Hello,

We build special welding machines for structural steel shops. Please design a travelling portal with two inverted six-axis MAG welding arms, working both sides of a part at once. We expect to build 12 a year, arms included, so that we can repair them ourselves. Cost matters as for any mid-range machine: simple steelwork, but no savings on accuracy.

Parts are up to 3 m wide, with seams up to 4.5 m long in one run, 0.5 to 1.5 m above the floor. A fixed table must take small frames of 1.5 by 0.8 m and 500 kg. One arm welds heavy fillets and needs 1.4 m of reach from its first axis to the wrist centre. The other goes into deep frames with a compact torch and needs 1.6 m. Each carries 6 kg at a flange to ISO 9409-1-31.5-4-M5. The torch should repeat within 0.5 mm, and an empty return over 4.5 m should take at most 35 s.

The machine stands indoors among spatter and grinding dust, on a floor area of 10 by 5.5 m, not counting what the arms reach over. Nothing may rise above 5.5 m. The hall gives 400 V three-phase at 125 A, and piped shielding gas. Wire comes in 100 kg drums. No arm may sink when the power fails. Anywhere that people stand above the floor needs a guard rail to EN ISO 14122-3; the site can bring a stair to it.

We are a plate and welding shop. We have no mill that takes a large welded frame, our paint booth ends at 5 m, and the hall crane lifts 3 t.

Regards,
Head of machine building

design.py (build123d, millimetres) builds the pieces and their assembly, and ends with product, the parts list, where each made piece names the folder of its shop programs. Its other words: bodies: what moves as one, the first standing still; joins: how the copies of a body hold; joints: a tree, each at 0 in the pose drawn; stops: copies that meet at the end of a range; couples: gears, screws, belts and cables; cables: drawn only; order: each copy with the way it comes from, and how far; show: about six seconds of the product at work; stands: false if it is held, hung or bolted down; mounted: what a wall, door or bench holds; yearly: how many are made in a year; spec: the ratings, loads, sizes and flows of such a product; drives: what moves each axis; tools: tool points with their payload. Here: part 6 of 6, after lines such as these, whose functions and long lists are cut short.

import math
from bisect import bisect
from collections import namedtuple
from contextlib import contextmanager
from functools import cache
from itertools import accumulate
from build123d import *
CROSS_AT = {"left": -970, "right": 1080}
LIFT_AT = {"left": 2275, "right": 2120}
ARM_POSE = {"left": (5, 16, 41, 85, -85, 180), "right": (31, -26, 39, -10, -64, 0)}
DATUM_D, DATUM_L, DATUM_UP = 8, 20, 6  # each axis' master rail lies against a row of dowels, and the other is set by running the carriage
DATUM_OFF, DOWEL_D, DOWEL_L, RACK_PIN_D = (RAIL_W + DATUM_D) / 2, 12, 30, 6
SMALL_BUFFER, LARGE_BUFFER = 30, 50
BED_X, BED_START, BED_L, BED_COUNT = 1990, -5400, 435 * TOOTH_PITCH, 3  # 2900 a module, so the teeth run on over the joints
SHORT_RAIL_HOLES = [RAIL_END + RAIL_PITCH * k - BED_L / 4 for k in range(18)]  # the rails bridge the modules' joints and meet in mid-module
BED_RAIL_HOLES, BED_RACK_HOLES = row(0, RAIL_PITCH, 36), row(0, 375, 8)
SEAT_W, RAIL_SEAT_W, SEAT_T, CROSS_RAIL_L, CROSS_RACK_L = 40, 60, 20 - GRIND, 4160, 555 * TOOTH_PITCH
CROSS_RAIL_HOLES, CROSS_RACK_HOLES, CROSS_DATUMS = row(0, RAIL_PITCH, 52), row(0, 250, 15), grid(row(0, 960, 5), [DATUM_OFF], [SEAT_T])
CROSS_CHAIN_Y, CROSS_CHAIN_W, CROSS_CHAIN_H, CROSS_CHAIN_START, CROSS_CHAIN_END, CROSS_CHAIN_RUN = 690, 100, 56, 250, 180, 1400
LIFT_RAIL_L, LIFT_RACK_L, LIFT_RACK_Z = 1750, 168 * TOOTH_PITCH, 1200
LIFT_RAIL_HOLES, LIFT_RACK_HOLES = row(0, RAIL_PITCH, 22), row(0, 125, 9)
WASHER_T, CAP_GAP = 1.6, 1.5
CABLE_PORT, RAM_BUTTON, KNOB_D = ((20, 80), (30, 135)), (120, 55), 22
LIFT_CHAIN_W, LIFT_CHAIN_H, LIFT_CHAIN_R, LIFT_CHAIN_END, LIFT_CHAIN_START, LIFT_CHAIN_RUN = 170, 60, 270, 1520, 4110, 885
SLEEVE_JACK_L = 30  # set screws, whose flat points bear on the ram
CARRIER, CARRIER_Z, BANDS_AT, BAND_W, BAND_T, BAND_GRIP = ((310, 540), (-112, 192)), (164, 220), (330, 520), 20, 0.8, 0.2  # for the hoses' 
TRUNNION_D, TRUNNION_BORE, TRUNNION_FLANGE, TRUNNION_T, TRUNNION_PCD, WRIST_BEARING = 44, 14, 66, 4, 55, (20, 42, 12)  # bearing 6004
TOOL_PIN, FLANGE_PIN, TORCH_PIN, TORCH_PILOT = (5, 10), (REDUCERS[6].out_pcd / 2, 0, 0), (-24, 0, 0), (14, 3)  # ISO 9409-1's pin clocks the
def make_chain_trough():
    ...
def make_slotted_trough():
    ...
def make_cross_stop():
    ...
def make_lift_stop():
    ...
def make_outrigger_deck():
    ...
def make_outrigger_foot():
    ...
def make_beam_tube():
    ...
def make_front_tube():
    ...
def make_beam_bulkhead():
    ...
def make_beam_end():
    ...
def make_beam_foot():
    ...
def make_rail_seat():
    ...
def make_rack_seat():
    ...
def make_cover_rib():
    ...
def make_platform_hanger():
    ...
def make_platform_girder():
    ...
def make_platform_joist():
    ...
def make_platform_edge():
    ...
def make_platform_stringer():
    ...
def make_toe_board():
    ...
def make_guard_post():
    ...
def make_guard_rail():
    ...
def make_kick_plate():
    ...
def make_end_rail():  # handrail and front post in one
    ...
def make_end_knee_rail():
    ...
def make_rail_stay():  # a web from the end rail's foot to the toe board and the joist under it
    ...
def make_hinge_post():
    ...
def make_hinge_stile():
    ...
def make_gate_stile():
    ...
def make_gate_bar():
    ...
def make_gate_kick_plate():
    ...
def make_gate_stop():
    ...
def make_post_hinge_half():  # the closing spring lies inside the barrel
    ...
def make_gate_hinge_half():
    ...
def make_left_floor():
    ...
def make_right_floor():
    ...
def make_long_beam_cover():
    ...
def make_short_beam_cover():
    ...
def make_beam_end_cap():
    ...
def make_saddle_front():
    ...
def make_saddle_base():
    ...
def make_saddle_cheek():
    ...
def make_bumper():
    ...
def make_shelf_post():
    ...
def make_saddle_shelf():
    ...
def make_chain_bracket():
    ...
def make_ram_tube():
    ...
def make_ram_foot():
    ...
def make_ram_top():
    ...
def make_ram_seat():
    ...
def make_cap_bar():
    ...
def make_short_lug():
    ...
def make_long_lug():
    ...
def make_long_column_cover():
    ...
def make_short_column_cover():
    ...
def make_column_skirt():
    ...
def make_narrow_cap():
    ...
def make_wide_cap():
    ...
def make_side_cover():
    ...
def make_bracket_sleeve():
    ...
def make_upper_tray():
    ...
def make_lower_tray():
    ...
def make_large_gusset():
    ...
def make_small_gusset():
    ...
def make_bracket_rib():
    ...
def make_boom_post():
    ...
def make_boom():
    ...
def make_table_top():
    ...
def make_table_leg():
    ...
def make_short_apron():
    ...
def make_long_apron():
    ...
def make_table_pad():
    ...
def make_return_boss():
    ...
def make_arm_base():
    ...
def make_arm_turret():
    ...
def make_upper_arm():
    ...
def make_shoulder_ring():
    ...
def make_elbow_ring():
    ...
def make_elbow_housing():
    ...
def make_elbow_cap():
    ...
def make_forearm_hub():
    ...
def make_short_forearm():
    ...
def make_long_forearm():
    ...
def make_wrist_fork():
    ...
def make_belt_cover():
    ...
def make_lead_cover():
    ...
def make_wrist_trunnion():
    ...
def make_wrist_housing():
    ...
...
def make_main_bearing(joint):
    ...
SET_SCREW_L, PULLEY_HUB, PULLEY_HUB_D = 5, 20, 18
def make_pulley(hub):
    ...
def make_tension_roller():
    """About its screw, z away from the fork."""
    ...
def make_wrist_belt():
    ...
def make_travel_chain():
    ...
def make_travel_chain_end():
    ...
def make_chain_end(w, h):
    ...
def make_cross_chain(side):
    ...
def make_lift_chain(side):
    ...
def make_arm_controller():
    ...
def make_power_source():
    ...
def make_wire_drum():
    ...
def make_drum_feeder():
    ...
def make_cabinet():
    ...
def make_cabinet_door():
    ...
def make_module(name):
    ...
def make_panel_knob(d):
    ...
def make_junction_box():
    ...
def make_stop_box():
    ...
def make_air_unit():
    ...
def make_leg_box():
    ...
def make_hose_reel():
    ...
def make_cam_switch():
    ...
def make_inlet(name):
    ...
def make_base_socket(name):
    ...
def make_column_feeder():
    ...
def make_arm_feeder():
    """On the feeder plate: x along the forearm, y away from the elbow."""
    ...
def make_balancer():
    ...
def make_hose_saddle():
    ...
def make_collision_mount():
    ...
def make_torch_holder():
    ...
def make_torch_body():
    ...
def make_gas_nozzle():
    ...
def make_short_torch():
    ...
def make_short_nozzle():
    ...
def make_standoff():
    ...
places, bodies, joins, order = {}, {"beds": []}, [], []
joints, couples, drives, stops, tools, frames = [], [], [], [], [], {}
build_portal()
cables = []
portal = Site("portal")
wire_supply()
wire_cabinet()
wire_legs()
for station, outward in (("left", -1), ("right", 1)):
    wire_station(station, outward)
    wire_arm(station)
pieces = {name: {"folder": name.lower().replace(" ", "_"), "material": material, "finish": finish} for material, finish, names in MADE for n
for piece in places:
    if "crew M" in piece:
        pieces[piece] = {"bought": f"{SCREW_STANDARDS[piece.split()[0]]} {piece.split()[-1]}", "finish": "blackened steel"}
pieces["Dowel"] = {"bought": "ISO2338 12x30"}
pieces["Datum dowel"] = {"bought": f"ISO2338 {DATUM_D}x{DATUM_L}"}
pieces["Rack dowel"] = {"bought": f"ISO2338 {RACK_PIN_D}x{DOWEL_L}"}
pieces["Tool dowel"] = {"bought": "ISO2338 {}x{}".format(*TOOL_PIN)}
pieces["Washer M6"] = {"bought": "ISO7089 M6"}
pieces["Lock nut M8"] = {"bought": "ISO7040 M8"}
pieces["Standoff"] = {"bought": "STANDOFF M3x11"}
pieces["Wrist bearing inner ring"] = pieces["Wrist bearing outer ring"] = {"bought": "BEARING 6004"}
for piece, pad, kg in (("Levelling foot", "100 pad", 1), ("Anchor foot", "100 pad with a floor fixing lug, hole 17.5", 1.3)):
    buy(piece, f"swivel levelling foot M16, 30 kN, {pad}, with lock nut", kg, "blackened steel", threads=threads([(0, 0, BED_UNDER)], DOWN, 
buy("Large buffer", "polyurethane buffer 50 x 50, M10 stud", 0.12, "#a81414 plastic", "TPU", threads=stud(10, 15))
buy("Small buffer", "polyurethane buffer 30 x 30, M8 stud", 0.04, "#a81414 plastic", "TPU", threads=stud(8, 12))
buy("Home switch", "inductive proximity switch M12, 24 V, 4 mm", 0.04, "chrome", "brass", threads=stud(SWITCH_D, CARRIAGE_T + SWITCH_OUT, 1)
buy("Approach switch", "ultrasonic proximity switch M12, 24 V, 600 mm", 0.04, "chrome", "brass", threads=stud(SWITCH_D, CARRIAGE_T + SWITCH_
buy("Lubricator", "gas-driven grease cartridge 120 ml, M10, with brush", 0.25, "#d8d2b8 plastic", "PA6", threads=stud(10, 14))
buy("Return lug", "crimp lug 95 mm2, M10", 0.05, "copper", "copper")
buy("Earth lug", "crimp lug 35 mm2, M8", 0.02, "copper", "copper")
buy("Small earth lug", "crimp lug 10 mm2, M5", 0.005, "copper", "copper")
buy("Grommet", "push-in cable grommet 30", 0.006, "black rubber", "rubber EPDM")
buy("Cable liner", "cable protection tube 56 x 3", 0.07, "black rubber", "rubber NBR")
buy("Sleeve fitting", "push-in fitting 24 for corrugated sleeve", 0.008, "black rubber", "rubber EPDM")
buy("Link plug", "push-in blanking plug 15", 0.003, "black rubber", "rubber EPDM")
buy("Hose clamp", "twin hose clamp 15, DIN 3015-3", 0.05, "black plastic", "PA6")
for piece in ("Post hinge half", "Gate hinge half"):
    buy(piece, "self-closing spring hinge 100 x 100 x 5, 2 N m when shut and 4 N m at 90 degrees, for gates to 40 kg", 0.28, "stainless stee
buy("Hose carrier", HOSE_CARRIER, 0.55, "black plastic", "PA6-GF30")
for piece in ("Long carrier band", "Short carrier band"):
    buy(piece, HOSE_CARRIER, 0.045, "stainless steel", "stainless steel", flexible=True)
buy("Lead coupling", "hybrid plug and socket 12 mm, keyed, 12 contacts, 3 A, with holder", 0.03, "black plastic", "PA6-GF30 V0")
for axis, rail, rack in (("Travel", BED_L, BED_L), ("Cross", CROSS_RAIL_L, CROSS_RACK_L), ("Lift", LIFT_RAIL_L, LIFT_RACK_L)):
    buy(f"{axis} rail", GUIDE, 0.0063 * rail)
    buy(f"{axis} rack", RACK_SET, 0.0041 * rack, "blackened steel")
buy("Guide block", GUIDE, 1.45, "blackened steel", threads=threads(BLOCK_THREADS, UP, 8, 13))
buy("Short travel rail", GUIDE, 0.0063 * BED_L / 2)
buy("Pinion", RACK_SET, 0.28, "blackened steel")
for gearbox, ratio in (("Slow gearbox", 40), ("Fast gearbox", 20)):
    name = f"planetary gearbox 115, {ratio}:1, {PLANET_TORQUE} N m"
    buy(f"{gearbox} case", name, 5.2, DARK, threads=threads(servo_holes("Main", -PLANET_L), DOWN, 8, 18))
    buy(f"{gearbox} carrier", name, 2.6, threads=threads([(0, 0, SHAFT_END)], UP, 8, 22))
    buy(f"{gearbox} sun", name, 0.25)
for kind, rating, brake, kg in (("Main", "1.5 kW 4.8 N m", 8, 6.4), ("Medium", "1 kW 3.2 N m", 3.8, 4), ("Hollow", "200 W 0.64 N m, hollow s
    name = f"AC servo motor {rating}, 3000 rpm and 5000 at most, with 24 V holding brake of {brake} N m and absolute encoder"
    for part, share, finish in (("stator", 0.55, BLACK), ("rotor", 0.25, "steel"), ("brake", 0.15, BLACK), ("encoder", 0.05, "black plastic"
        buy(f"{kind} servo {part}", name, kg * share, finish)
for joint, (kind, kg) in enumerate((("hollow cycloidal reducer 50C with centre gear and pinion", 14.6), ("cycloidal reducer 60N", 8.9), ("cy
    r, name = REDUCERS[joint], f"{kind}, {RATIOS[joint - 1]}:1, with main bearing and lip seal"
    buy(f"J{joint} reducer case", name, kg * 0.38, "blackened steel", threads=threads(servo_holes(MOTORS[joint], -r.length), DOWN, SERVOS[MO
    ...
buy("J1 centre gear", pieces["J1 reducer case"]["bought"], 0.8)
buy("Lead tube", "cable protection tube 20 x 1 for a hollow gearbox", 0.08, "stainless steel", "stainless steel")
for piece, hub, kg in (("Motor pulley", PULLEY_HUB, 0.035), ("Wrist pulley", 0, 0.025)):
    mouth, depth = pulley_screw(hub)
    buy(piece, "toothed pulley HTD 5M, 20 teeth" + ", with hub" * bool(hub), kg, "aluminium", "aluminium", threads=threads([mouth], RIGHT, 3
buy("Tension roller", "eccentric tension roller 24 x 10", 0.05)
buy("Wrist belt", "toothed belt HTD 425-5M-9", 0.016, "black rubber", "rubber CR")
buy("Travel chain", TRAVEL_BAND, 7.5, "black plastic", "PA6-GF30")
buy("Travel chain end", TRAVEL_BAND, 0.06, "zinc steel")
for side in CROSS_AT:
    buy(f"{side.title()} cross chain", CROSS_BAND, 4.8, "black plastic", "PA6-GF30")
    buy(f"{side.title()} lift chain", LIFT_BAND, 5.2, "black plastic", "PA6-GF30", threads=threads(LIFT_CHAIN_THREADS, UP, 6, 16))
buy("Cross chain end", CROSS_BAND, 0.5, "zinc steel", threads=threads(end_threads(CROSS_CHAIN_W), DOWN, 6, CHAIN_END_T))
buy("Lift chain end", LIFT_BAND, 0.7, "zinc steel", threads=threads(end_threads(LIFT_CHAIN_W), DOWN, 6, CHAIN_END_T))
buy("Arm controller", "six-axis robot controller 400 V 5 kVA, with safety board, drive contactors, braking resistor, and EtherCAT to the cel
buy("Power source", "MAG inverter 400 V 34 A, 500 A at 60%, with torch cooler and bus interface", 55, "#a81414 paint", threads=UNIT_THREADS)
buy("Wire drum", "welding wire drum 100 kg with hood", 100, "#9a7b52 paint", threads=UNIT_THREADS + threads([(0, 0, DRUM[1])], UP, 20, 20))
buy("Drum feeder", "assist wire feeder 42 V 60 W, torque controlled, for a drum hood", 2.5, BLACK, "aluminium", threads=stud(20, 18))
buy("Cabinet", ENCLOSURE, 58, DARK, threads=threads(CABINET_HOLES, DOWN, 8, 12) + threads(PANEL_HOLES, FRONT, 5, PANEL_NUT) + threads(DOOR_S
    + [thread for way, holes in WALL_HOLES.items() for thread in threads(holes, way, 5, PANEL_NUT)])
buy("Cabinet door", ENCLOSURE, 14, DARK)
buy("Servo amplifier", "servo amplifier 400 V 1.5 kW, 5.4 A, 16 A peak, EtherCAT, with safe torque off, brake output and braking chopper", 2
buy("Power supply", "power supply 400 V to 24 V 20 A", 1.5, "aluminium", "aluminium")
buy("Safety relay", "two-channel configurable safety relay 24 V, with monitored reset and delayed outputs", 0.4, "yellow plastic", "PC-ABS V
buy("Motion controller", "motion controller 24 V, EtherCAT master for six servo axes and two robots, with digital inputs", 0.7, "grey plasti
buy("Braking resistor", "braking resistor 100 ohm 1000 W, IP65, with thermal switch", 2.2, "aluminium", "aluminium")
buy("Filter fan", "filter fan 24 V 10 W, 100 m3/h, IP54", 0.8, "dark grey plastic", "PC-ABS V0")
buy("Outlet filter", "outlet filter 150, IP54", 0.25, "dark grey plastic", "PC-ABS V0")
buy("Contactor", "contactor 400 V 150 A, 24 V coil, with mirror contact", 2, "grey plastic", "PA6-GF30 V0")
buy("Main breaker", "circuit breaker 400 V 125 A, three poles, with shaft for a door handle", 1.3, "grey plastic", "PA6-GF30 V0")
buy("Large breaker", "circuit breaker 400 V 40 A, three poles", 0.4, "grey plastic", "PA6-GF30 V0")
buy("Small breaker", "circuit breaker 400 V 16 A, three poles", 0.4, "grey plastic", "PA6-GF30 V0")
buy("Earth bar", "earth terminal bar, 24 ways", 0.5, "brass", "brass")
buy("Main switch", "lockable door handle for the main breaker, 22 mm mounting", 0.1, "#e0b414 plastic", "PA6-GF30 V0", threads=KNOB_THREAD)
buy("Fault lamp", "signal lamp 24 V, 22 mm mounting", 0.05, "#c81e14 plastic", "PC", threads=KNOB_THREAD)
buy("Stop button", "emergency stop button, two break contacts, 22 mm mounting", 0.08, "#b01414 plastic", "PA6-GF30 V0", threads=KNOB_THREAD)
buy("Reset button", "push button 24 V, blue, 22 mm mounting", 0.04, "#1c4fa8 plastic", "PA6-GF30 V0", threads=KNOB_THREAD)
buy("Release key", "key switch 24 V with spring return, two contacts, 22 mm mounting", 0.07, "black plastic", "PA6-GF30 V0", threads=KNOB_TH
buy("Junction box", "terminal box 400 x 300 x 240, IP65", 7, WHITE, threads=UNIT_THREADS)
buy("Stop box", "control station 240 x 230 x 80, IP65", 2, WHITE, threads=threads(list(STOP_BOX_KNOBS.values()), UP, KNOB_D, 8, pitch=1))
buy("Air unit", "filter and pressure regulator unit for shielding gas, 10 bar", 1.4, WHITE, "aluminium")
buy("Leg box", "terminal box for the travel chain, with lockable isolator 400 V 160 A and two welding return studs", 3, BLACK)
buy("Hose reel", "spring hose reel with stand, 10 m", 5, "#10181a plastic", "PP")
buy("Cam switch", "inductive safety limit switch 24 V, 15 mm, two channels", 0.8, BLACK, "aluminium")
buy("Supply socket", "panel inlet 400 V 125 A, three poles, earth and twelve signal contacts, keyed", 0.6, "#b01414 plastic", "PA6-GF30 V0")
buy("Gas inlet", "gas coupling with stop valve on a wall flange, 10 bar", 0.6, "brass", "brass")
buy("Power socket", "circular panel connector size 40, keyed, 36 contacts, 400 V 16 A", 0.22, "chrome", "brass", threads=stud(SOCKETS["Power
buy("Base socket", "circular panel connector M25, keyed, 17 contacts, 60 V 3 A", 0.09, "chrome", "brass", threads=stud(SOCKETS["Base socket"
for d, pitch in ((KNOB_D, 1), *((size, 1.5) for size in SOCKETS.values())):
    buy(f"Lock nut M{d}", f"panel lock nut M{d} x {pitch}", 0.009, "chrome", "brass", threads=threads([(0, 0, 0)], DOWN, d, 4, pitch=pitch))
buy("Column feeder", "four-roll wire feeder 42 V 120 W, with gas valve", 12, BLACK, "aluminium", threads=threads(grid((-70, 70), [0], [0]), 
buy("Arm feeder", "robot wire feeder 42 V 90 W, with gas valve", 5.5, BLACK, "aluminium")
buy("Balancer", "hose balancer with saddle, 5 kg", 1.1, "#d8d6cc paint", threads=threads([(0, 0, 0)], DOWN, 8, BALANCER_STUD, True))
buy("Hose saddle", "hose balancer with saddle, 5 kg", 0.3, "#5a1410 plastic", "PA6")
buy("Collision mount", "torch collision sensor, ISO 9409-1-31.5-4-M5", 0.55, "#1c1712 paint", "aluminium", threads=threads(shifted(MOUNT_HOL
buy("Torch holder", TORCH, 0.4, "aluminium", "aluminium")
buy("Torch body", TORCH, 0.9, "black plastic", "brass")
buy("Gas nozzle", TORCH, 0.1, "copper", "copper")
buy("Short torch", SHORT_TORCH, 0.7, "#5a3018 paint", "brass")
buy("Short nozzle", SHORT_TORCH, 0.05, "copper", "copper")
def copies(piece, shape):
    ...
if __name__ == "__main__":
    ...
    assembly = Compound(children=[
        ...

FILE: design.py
        *copies("Outrigger deck", make_outrigger_deck()),  # Outrigger deck
        *copies("Outrigger foot", make_outrigger_foot()),  # Outrigger foot
        *copies("Beam tube", make_beam_tube()),  # Beam tube
        *copies("Beam end", make_beam_end()),  # Beam end
        *copies("Beam foot", make_beam_foot()),  # Beam foot
        *copies("Rail seat", make_rail_seat()),  # Rail seat
        *copies("Rack seat", make_rack_seat()),  # Rack seat
        *copies("Cross stop", make_cross_stop()),  # Cross stop
        *copies("Cover rib", make_cover_rib()),  # Cover rib
        *copies("Platform hanger", make_platform_hanger()),  # Platform hanger
        *copies("Platform girder", make_platform_girder()),  # Platform girder
        *copies("Platform joist", make_platform_joist()),  # Platform joist
        *copies("Platform edge", make_platform_edge()),  # Platform edge
        *copies("Platform stringer", make_platform_stringer()),  # Platform stringer
        *copies("Left floor", make_left_floor()),  # Left floor
        *copies("Right floor", make_right_floor()),  # Right floor
        *copies("Toe board", make_toe_board()),  # Toe board
        *copies("Long beam cover", make_long_beam_cover()),  # Long beam cover
        *copies("Short beam cover", make_short_beam_cover()),  # Short beam cover
        *copies("Beam end cap", make_beam_end_cap()),  # Beam end cap
        *copies("Saddle base", make_saddle_base()),  # Saddle base
        *copies("Saddle cheek", make_saddle_cheek()),  # Saddle cheek
        *copies("Saddle front", make_saddle_front()),  # Saddle front
        *copies("Shelf post", make_shelf_post()),  # Shelf post
        *copies("Ram foot", make_ram_foot()),  # Ram foot
        *copies("Ram tube", make_ram_tube()),  # Ram tube
        *copies("Ram top", make_ram_top()),  # Ram top
        *copies("Cap bar", make_cap_bar()),  # Cap bar
        *copies("Ram seat", make_ram_seat()),  # Ram seat
        *copies("Lift stop", make_lift_stop()),  # Lift stop
        *copies("Short lug", make_short_lug()),  # Short lug
        *copies("Saddle shelf", make_saddle_shelf()),  # Saddle shelf
        *copies("Chain bracket", make_chain_bracket()),  # Chain bracket
        *copies("Long column cover", make_long_column_cover()),  # Long column cover
        *copies("Narrow cap", make_narrow_cap()),  # Narrow cap
        *copies("Side cover", make_side_cover()),  # Side cover
        *copies("Arm base", make_arm_base()),  # Arm base
        *copies("Arm turret", make_arm_turret()),  # Arm turret
        *copies("Connector plate", make_connector_plate()),  # Connector plate
        *copies("Battery board", make_battery_board()),  # Battery board
        *copies("Upper arm", make_upper_arm()),  # Upper arm
        *copies("Shoulder ring", make_shoulder_ring()),  # Shoulder ring
        *copies("Elbow housing", make_elbow_housing()),  # Elbow housing
        *copies("Elbow ring", make_elbow_ring()),  # Elbow ring
        *copies("Elbow cap", make_elbow_cap()),  # Elbow cap
        *copies("Forearm hub", make_forearm_hub()),  # Forearm hub
        *copies("Short forearm", make_short_forearm()),  # Short forearm
        *copies("Wrist fork", make_wrist_fork()),  # Wrist fork
        *copies("Wrist housing", make_wrist_housing()),  # Wrist housing
        *copies("Wrist trunnion", make_wrist_trunnion()),  # Wrist trunnion
        *copies("Belt cover", make_belt_cover()),  # Belt cover
        *copies("Lead cover", make_lead_cover()),  # Lead cover
        *copies("Feeder plate", make_feeder_plate()),  # Feeder plate
        *copies("Long lug", make_long_lug()),  # Long lug
        *copies("Bracket sleeve", make_bracket_sleeve()),  # Bracket sleeve
        *copies("Upper tray", make_upper_tray()),  # Upper tray
        *copies("Lower tray", make_lower_tray()),  # Lower tray
        *copies("Bracket rib", make_bracket_rib()),  # Bracket rib
        *copies("Large gusset", make_large_gusset()),  # Large gusset
        *copies("Small gusset", make_small_gusset()),  # Small gusset
        *copies("Boom post", make_boom_post()),  # Boom post
        *copies("Boom", make_boom()),  # Boom
        *copies("Short column cover", make_short_column_cover()),  # Short column cover
        *copies("Column skirt", make_column_skirt()),  # Column skirt
        *copies("Wide cap", make_wide_cap()),  # Wide cap
        *copies("Long forearm", make_long_forearm()),  # Long forearm
        *copies("Table top", make_table_top()),  # Table top
        *copies("Table leg", make_table_leg()),  # Table leg
        *copies("Long apron", make_long_apron()),  # Long apron
        *copies("Short apron", make_short_apron()),  # Short apron
        *copies("Table pad", make_table_pad()),  # Table pad
        *copies("Return boss", make_return_boss()),  # Return boss
        *copies("Chain trough", make_chain_trough()),  # Chain trough
        *copies("Slotted trough", make_slotted_trough()),  # Slotted trough
        *copies("Front tube", make_front_tube()),  # Front tube
        *copies("Beam bulkhead", make_beam_bulkhead()),  # Beam bulkhead
        *copies("Guard post", make_guard_post()),  # Guard post
        *copies("Guard rail", make_guard_rail()),  # Guard rail
        *copies("Kick plate", make_kick_plate()),  # Kick plate
        *copies("End rail", make_end_rail()),  # End rail
        *copies("End knee rail", make_end_knee_rail()),  # End knee rail
        *copies("Rail stay", make_rail_stay()),  # Rail stay
        *copies("Hinge post", make_hinge_post()),  # Hinge post
        *copies("Hinge stile", make_hinge_stile()),  # Hinge stile
        *copies("Gate stile", make_gate_stile()),  # Gate stile
        *copies("Gate bar", make_gate_bar()),  # Gate bar
        *copies("Gate kick plate", make_gate_kick_plate()),  # Gate kick plate
        *copies("Gate stop", make_gate_stop()),  # Gate stop
        *copies("Post hinge half", make_post_hinge_half()),  # Post hinge half
        *copies("Gate hinge half", make_gate_hinge_half()),  # Gate hinge half
        *copies("Bumper", make_bumper()),  # Bumper
        *copies("Large buffer", make_buffer(LARGE_BUFFER, 10)),  # Large buffer
        *copies("Levelling foot", make_levelling_foot()),  # Levelling foot
        *copies("Travel rail", make_rail(BED_L, BED_RAIL_HOLES)),  # Travel rail
        *copies("Travel rack", make_rack(BED_L, BED_RACK_HOLES)),  # Travel rack
        *copies("Guide block", make_guide_block()),  # Guide block
        *copies("Supply socket", make_inlet("Supply socket")),  # Supply socket
        *copies("Gas inlet", make_inlet("Gas inlet")),  # Gas inlet
        *copies("Earth lug", make_lug(8)),  # Earth lug
        *copies("Travel chain end", make_travel_chain_end()),  # Travel chain end
        *copies("Slow gearbox case", make_planetary_case()),  # Slow gearbox case
        *copies("Slow gearbox carrier", make_planetary_carrier()),  # Slow gearbox carrier
        *copies("Slow gearbox sun", make_planetary_sun()),  # Slow gearbox sun
        *copies("Pinion", make_pinion()),  # Pinion
        *copies("Main servo stator", make_servo_stator("Main")),  # Main servo stator
        *copies("Main servo rotor", make_servo_rotor("Main")),  # Main servo rotor
        *copies("Main servo brake", make_servo_brake("Main")),  # Main servo brake
        *copies("Main servo encoder", make_servo_encoder("Main")),  # Main servo encoder
        *copies("Home switch", make_home_switch()),  # Home switch
        *copies("Travel chain", make_travel_chain()),  # Travel chain
        *copies("Leg box", make_leg_box()),  # Leg box
        *copies("Stop box", make_stop_box()),  # Stop box
        *copies("Air unit", make_air_unit()),  # Air unit
        *copies("Stop button", make_panel_knob(56)),  # Stop button
        *copies("Hose reel", make_hose_reel()),  # Hose reel
        *copies("Cam switch", make_cam_switch()),  # Cam switch
        *copies("Grommet", make_grommet()),  # Grommet
        *copies("Small buffer", make_buffer(SMALL_BUFFER, 8)),  # Small buffer
        *copies("Cross rail", make_rail(CROSS_RAIL_L, CROSS_RAIL_HOLES)),  # Cross rail
        *copies("Cross rack", make_rack(CROSS_RACK_L, CROSS_RACK_HOLES)),  # Cross rack
        *copies("Left cross chain", make_cross_chain("left")),  # Left cross chain
        *copies("Right cross chain", make_cross_chain("right")),  # Right cross chain
        *copies("Arm controller", make_arm_controller()),  # Arm controller
        *copies("Power source", make_power_source()),  # Power source
        *copies("Wire drum", make_wire_drum()),  # Wire drum
        *copies("Cabinet", make_cabinet()),  # Cabinet
        *copies("Main breaker", make_module("Main breaker")),  # Main breaker
        *copies("Earth bar", make_module("Earth bar")),  # Earth bar
        *copies("Safety relay", make_module("Safety relay")),  # Safety relay
        *copies("Power supply", make_module("Power supply")),  # Power supply
        *copies("Contactor", make_module("Contactor")),  # Contactor
        *copies("Small breaker", make_module("Small breaker")),  # Small breaker
        *copies("Large breaker", make_module("Large breaker")),  # Large breaker
        *copies("Servo amplifier", make_module("Servo amplifier")),  # Servo amplifier
        *copies("Cabinet door", make_cabinet_door()),  # Cabinet door
        *copies("Main switch", make_panel_knob(60)),  # Main switch
        *copies("Lock nut M22", make_nut(KNOB_D, KNOB_D + 5, 4)),  # Lock nut M22
        *copies("Fault lamp", make_panel_knob(46)),  # Fault lamp
        *copies("Lift rail", make_rail(LIFT_RAIL_L, LIFT_RAIL_HOLES)),  # Lift rail
        *copies("Lift rack", make_rack(LIFT_RACK_L, LIFT_RACK_HOLES)),  # Lift rack
        *copies("Lubricator", make_lubricator()),  # Lubricator
        *copies("Cross chain end", make_chain_end(CROSS_CHAIN_W, CROSS_CHAIN_H)),  # Cross chain end
        *copies("Fast gearbox case", make_planetary_case()),  # Fast gearbox case
        *copies("Fast gearbox carrier", make_planetary_carrier()),  # Fast gearbox carrier
        *copies("Fast gearbox sun", make_planetary_sun()),  # Fast gearbox sun
        *copies("Junction box", make_junction_box()),  # Junction box
        *copies("Washer M6", make_ring(6.4, 12, 0, WASHER_T)),  # Washer M6
        *copies("Lift chain end", make_chain_end(LIFT_CHAIN_W, LIFT_CHAIN_H)),  # Lift chain end
        *copies("Left lift chain", make_lift_chain("left")),  # Left lift chain
        *copies("J1 reducer case", make_reducer_case(1)),  # J1 reducer case
        *copies("J1 reducer output", make_reducer_output(1)),  # J1 reducer output
        *copies("J1 reducer input", make_reducer_input(1)),  # J1 reducer input
        *copies("J1 reducer bearing", make_main_bearing(1)),  # J1 reducer bearing
        *copies("J1 reducer seal", make_reducer_seal(1)),  # J1 reducer seal
        *copies("Cable liner", make_cable_liner()),  # Cable liner
        *copies("Medium servo stator", make_servo_stator("Medium")),  # Medium servo stator
        *copies("Medium servo rotor", make_servo_rotor("Medium")),  # Medium servo rotor
        *copies("Medium servo brake", make_servo_brake("Medium")),  # Medium servo brake
        *copies("Medium servo encoder", make_servo_encoder("Medium")),  # Medium servo encoder
        *copies("Standoff", make_standoff()),  # Standoff
        *copies("Base socket", make_base_socket("Base socket")),  # Base socket
        *copies("Power socket", make_base_socket("Power socket")),  # Power socket
        *copies("Lock nut M25", make_nut(25, 30, 4)),  # Lock nut M25
        *copies("Lock nut M40", make_nut(40, 46, 4)),  # Lock nut M40
        *copies("Small earth lug", make_lug(5)),  # Small earth lug
        *copies("J2 reducer case", make_reducer_case(2)),  # J2 reducer case
        *copies("J2 reducer output", make_reducer_output(2)),  # J2 reducer output
        *copies("J2 reducer input", make_reducer_input(2)),  # J2 reducer input
        *copies("J2 reducer bearing", make_main_bearing(2)),  # J2 reducer bearing
        *copies("J2 reducer seal", make_reducer_seal(2)),  # J2 reducer seal
        *copies("Sleeve fitting", make_sleeve_fitting()),  # Sleeve fitting
        *copies("J3 reducer case", make_reducer_case(3)),  # J3 reducer case
        *copies("J3 reducer output", make_reducer_output(3)),  # J3 reducer output
        *copies("J3 reducer input", make_reducer_input(3)),  # J3 reducer input
        *copies("J3 reducer bearing", make_main_bearing(3)),  # J3 reducer bearing
        *copies("J3 reducer seal", make_reducer_seal(3)),  # J3 reducer seal
        *copies("J4 reducer case", make_reducer_case(4)),  # J4 reducer case
        *copies("J4 reducer output", make_reducer_output(4)),  # J4 reducer output
        *copies("J4 reducer input", make_reducer_input(4)),  # J4 reducer input
        *copies("J4 reducer bearing", make_main_bearing(4)),  # J4 reducer bearing
        *copies("J4 reducer seal", make_reducer_seal(4)),  # J4 reducer seal
        *copies("Hollow servo stator", make_servo_stator("Hollow")),  # Hollow servo stator
        *copies("Hollow servo rotor", make_servo_rotor("Hollow")),  # Hollow servo rotor
        *copies("Hollow servo brake", make_servo_brake("Hollow")),  # Hollow servo brake
        *copies("Hollow servo encoder", make_servo_encoder("Hollow")),  # Hollow servo encoder
        *copies("J5 reducer case", make_reducer_case(5)),  # J5 reducer case
        *copies("J5 reducer output", make_reducer_output(5)),  # J5 reducer output
        *copies("J5 reducer input", make_reducer_input(5)),  # J5 reducer input
        *copies("J5 reducer bearing", make_main_bearing(5)),  # J5 reducer bearing
        *copies("J5 reducer seal", make_reducer_seal(5)),  # J5 reducer seal
        *copies("Wrist bearing outer ring", make_ring(27.06, WRIST_BEARING[1], 0, WRIST_BEARING[2])),  # Wrist bearing outer ring
        *copies("Wrist bearing inner ring", make_ring(WRIST_BEARING[0], 27, 0, WRIST_BEARING[2])),  # Wrist bearing inner ring
        *copies("Wrist servo stator", make_servo_stator("Wrist")),  # Wrist servo stator
        *copies("Wrist servo rotor", make_servo_rotor("Wrist")),  # Wrist servo rotor
        *copies("Wrist servo brake", make_servo_brake("Wrist")),  # Wrist servo brake
        *copies("Wrist servo encoder", make_servo_encoder("Wrist")),  # Wrist servo encoder
        *copies("Motor pulley", make_pulley(PULLEY_HUB)),  # Motor pulley
        *copies("Wrist pulley", make_pulley(0)),  # Wrist pulley
        *copies("Wrist belt", make_wrist_belt()),  # Wrist belt
        *copies("Tension roller", make_tension_roller()),  # Tension roller
        *copies("J6 reducer case", make_reducer_case(6)),  # J6 reducer case
        *copies("J6 reducer output", make_reducer_output(6)),  # J6 reducer output
        *copies("J6 reducer input", make_reducer_input(6)),  # J6 reducer input
        *copies("J6 reducer bearing", make_main_bearing(6)),  # J6 reducer bearing
        *copies("J6 reducer seal", make_reducer_seal(6)),  # J6 reducer seal
        *copies("Dowel", make_dowel()),  # Dowel
        *copies("Collision mount", make_collision_mount()),  # Collision mount
        *copies("Torch holder", make_torch_holder()),  # Torch holder
        *copies("Torch body", make_torch_body()),  # Torch body
        *copies("Gas nozzle", make_gas_nozzle()),  # Gas nozzle
        *copies("Arm feeder", make_arm_feeder()),  # Arm feeder
        *copies("Column feeder", make_column_feeder()),  # Column feeder
        *copies("Balancer", make_balancer()),  # Balancer
        *copies("Hose saddle", make_hose_saddle()),  # Hose saddle
        *copies("Lock nut M8", make_nylon_nut()),  # Lock nut M8
        *copies("Right lift chain", make_lift_chain("right")),  # Right lift chain
        *copies("Short torch", make_short_torch()),  # Short torch
        *copies("Short nozzle", make_short_nozzle()),  # Short nozzle
        *copies("Return lug", make_lug(10)),  # Return lug
        *copies("Anchor foot", make_levelling_foot(anchor=True)),  # Anchor foot
        *copies("Short travel rail", make_rail(BED_L / 2, SHORT_RAIL_HOLES)),  # Short travel rail
        *copies("Datum dowel", make_dowel(DATUM_D, DATUM_L)),  # Datum dowel
        *copies("Rack dowel", make_dowel(RACK_PIN_D)),  # Rack dowel
        *copies("Tool dowel", make_dowel(*TOOL_PIN)),  # Tool dowel
        *copies("Approach switch", make_home_switch()),  # Approach switch
        *copies("Reset button", make_panel_knob(36)),  # Reset button
        *copies("Release key", make_panel_knob(36)),  # Release key
        *copies("Drum feeder", make_drum_feeder()),  # Drum feeder
        *copies("Motion controller", make_module("Motion controller")),  # Motion controller
        *copies("Braking resistor", make_module("Braking resistor")),  # Braking resistor
        *copies("Filter fan", make_module("Filter fan")),  # Filter fan
        *copies("Outlet filter", make_module("Outlet filter")),  # Outlet filter
        *copies("J1 centre gear", make_centre_gear()),  # J1 centre gear
        *copies("Lead tube", make_lead_tube()),  # Lead tube
        *copies("Lead coupling", make_lead_coupling()),  # Lead coupling
        *copies("Link plug", make_link_plug()),  # Link plug
        *copies("Hose clamp", make_hose_clamp()),  # Hose clamp
        *copies("Hose carrier", make_hose_carrier()),  # Hose carrier
        *copies("Long carrier band", make_carrier_band(BANDS_AT[0])),  # Long carrier band
        *copies("Short carrier band", make_carrier_band(BANDS_AT[1])),  # Short carrier band
        *copies("Set screw M3x5", make_set_screw(3, SET_SCREW_L)),  # Set screw M3x5
        *copies("Set screw M8x30", make_set_screw(8, SLEEVE_JACK_L)),  # Set screw M8x30
        *copies("Screw M3x6", make_screw(3, 6)),  # Screw M3x6
        *copies("Screw M4x8", make_screw(4, 8)),  # Screw M4x8
        *copies("Screw M4x12", make_screw(4, 12)),  # Screw M4x12
        *copies("Screw M4x16", make_screw(4, 16)),  # Screw M4x16
        *copies("Screw M4x20", make_screw(4, 20)),  # Screw M4x20
        *copies("Screw M4x22", make_screw(4, 22)),  # Screw M4x22
        *copies("Screw M5x10", make_screw(5, 10)),  # Screw M5x10
        *copies("Screw M5x12", make_screw(5, 12)),  # Screw M5x12
        *copies("Screw M5x16", make_screw(5, 16)),  # Screw M5x16
        *copies("Sunk screw M4x12", make_sunk_screw(4, 12)),  # Sunk screw M4x12
        *copies("Sunk screw M8x25", make_sunk_screw(8, 25)),  # Sunk screw M8x25
        *copies("Screw M5x20", make_screw(5, 20)),  # Screw M5x20
        *copies("Screw M5x30", make_screw(5, 30)),  # Screw M5x30
        *copies("Button screw M6x12", make_screw(6, 12, button=True)),  # Button screw M6x12
        *copies("Screw M6x12", make_screw(6, 12)),  # Screw M6x12
        *copies("Screw M6x16", make_screw(6, 16)),  # Screw M6x16
        *copies("Screw M6x20", make_screw(6, 20)),  # Screw M6x20
        *copies("Sunk screw M6x20", make_sunk_screw(6, 20)),  # Sunk screw M6x20
        *copies("Screw M6x25", make_screw(6, 25)),  # Screw M6x25
        *copies("Screw M6x30", make_screw(6, 30)),  # Screw M6x30
        *copies("Screw M6x35", make_screw(6, 35)),  # Screw M6x35
        *copies("Screw M8x12", make_screw(8, 12)),  # Screw M8x12
        *copies("Screw M8x16", make_screw(8, 16)),  # Screw M8x16
        *copies("Screw M8x20", make_screw(8, 20)),  # Screw M8x20
        *copies("Screw M8x25", make_screw(8, 25)),  # Screw M8x25
        *copies("Screw M8x30", make_screw(8, 30)),  # Screw M8x30
        *copies("Screw M8x35", make_screw(8, 35)),  # Screw M8x35
        *copies("Screw M8x40", make_screw(8, 40)),  # Screw M8x40
        *copies("Screw M10x16", make_screw(10, 16)),  # Screw M10x16
        *copies("Screw M10x20", make_screw(10, 20)),  # Screw M10x20
        *copies("Screw M10x100", make_screw(10, 100)),  # Screw M10x100
        *copies("Screw M12x40", make_screw(12, 40)),  # Screw M12x40
        *copies("Screw M16x30", make_screw(16, 30)),  # Screw M16x30
        *copies("Screw M16x40", make_screw(16, 40)),  # Screw M16x40
    ])

def move(seconds, travel, **stations):
    """Each station as cross and lift in the room and the six angles of its arm."""
    values = {"travel": travel}
    for side, (cross, lift, *angles) in stations.items():
        values.update({f"{side} cross": cross - CROSS_AT[side], f"{side} lift": lift - LIFT_AT[side]})
        values.update({f"{side} J{k}": angle - posed for k, (angle, posed) in enumerate(zip(angles, ARM_POSE[side]), 1)})
    return {"move": values, "seconds": seconds}


SEAM_START, SEAM_END, RETRACT, SWING_OUT, TORCH_ROLL = 400, -500, 450, 15, 20
WELDING = {"left": (-850, 2295, -34, -10, -10, 28, 41, 184), "right": (850, 2190, 32, -11, 6, -21, -61, 0)}
ABOVE = {side: (cross, lift + RETRACT, j1 - math.copysign(SWING_OUT, j1), *angles, j6 + TORCH_ROLL) for side, (cross, lift, j1, *angles, j6) in WELDING.items()}
POSED = {side: (CROSS_AT[side], LIFT_AT[side], *ARM_POSE[side]) for side in CROSS_AT}
show = [move(1.4, SEAM_START, **ABOVE), move(0.8, SEAM_START, **WELDING), {**move(2.2, SEAM_END, **WELDING), "steady": True}, move(0.8, SEAM_END, **ABOVE), move(1.3, 0, **POSED)]

product = {
    "name": "Travelling portal with two inverted welding arms",
    "yearly": 12,

    "pieces": pieces,
    "bodies": bodies,
    "joins": joins,
    "joints": joints,
    "couples": couples,
    "stops": stops,
    "drives": drives,
    "tools": tools,
    # Rails
    #   400 V three-phase, 125 A: supply socket, 4 x 35 mm2 for 90 C (140 A) through the left bed and the travel chain to the isolator in the leg box, and on to the main breaker; 104 A flow
    #   400 V unswitched, 15 A: three 16 A breakers ahead of the contactors feed both arm controllers (7 A each), which so stay alive in every stop, and the 24 V supply
    #   400 V switched, 89 A: two 150 A contactors in series (single cores of 50 mm2) feed four breakers: 16 A for each three servo amplifiers (3.5 A each), 40 A for each power source (34 A)
    #   24 V, 20 A, unswitched: safety relay, motion controller, the amplifiers' logic and through them the brakes, the contactors' coils, lamp, fan and switches
    #   42 V, 4 A: each power source feeds its wire feeder and gas valve through its weld pack, and its drum's feeder by a 7 mm lead
    #   welding, 300 A at 31 V for a 6 mm fillet: weld pack, feeder, torch cable and torch, and back from the table's bosses by 95 mm2 leads, so that none passes a guide
    #   5 V, 0.6 A: each arm's controller feeds six encoders of 0.1 A through the signal socket and the battery board, which hands on each one's supply and data pair by a plug of its own
    #   3.4 V, 0.2 mA: the board's 3.6 V lithium cell of 2.6 Ah keeps their count, on a core of its own, for 1.6 years without mains; it is changed with the controller on
    # Earth: the supply's fourth core goes to a lug on the left bed and to the earth bar; from there run leads to the door, the platform and each arm's base, and a core in every other cable
    # Wire: each drum's feeder pushes it through a 10 mm roller conduit (friction 0.02) to the feeder at the arm
    # Commands: the motion controller is the EtherCAT master. One green lead runs from it through all six amplifiers, and one to each arm's controller, so that all 17 axes follow one path,
    #   both legs keep in step, and it knows both saddles' places. A further one from each arm's controller to its power source starts and sets the arc
    # Drives: every servo has one hybrid lead for its winding, its brake and its encoder
    #   travel, left and right: an amplifier each, 14 mm leads (2.5 mm2, 16 A peak) under the platform and down inside the legs
    #   cross and lift, left and right: an amplifier each, 14 mm leads through the cross chains to the junction boxes, and on to the servos
    #     each lift's amplifier burns the 600 W of lowering in its own 1000 W resistor on the cabinet's side, by an 8 mm lead
    #   J1 to J6: the arm's controller, by a 20 mm power and a 12 mm signal cable through the cross and lift chains to the base sockets; from the power socket and the board
    #     through the first axis 11 mm to J1 and J3, 12 mm to J2, 7 mm to J4, and 5 mm through the fourth axis' tube to J5 and to the coupling of J6's flying lead
    # Sensors and stops
    #   travel home switches: 5 mm leads to their amplifiers; cross and lift home switches and the approach switch: 5 mm leads to the junction boxes, and by the 8 mm signal cables to the cabinet
    #   the approach switch lets the saddles only part again once their centres are 1150 apart, 190 before the bumpers meet
    #   collision mounts: cores of the torch cables and weld packs, to the power sources and controllers
    #   the stop buttons on the right leg and ram, the cam switch and the fence's gate (10 mm line beside the supply) lie in the safety relay's two input channels. It has all axes
    #     braked, and 0.5 s later drops both contactors, the amplifiers' safe torque off and, by 6 mm leads, the safe stop inputs of the arms' controllers: drives and arcs go dead, brakes close
    #   nothing comes back by itself: the relay waits for the reset button on the stop box, or its twin at the gate, and for the contactors' mirror contacts
    #   the release key on the stop box bridges the cam switch while it is held, to jog the portal off a striker; the pendant's enabling switch does so for the gate, at creep speed
    #   the fence with its gate, desk and pendant, and the stair at the parked end, belong to the site; the cable trays, edge trim and cable ties are left out
    "cables": cables,
    "order": order,
    "show": show,
    "stands": False,
    "mounted": [name for name in bodies["beds"] if name.startswith(("Levelling foot", "Anchor foot"))],  # the floor's anchors belong to the site
    "spec": {"grams": 8_500_000},
}
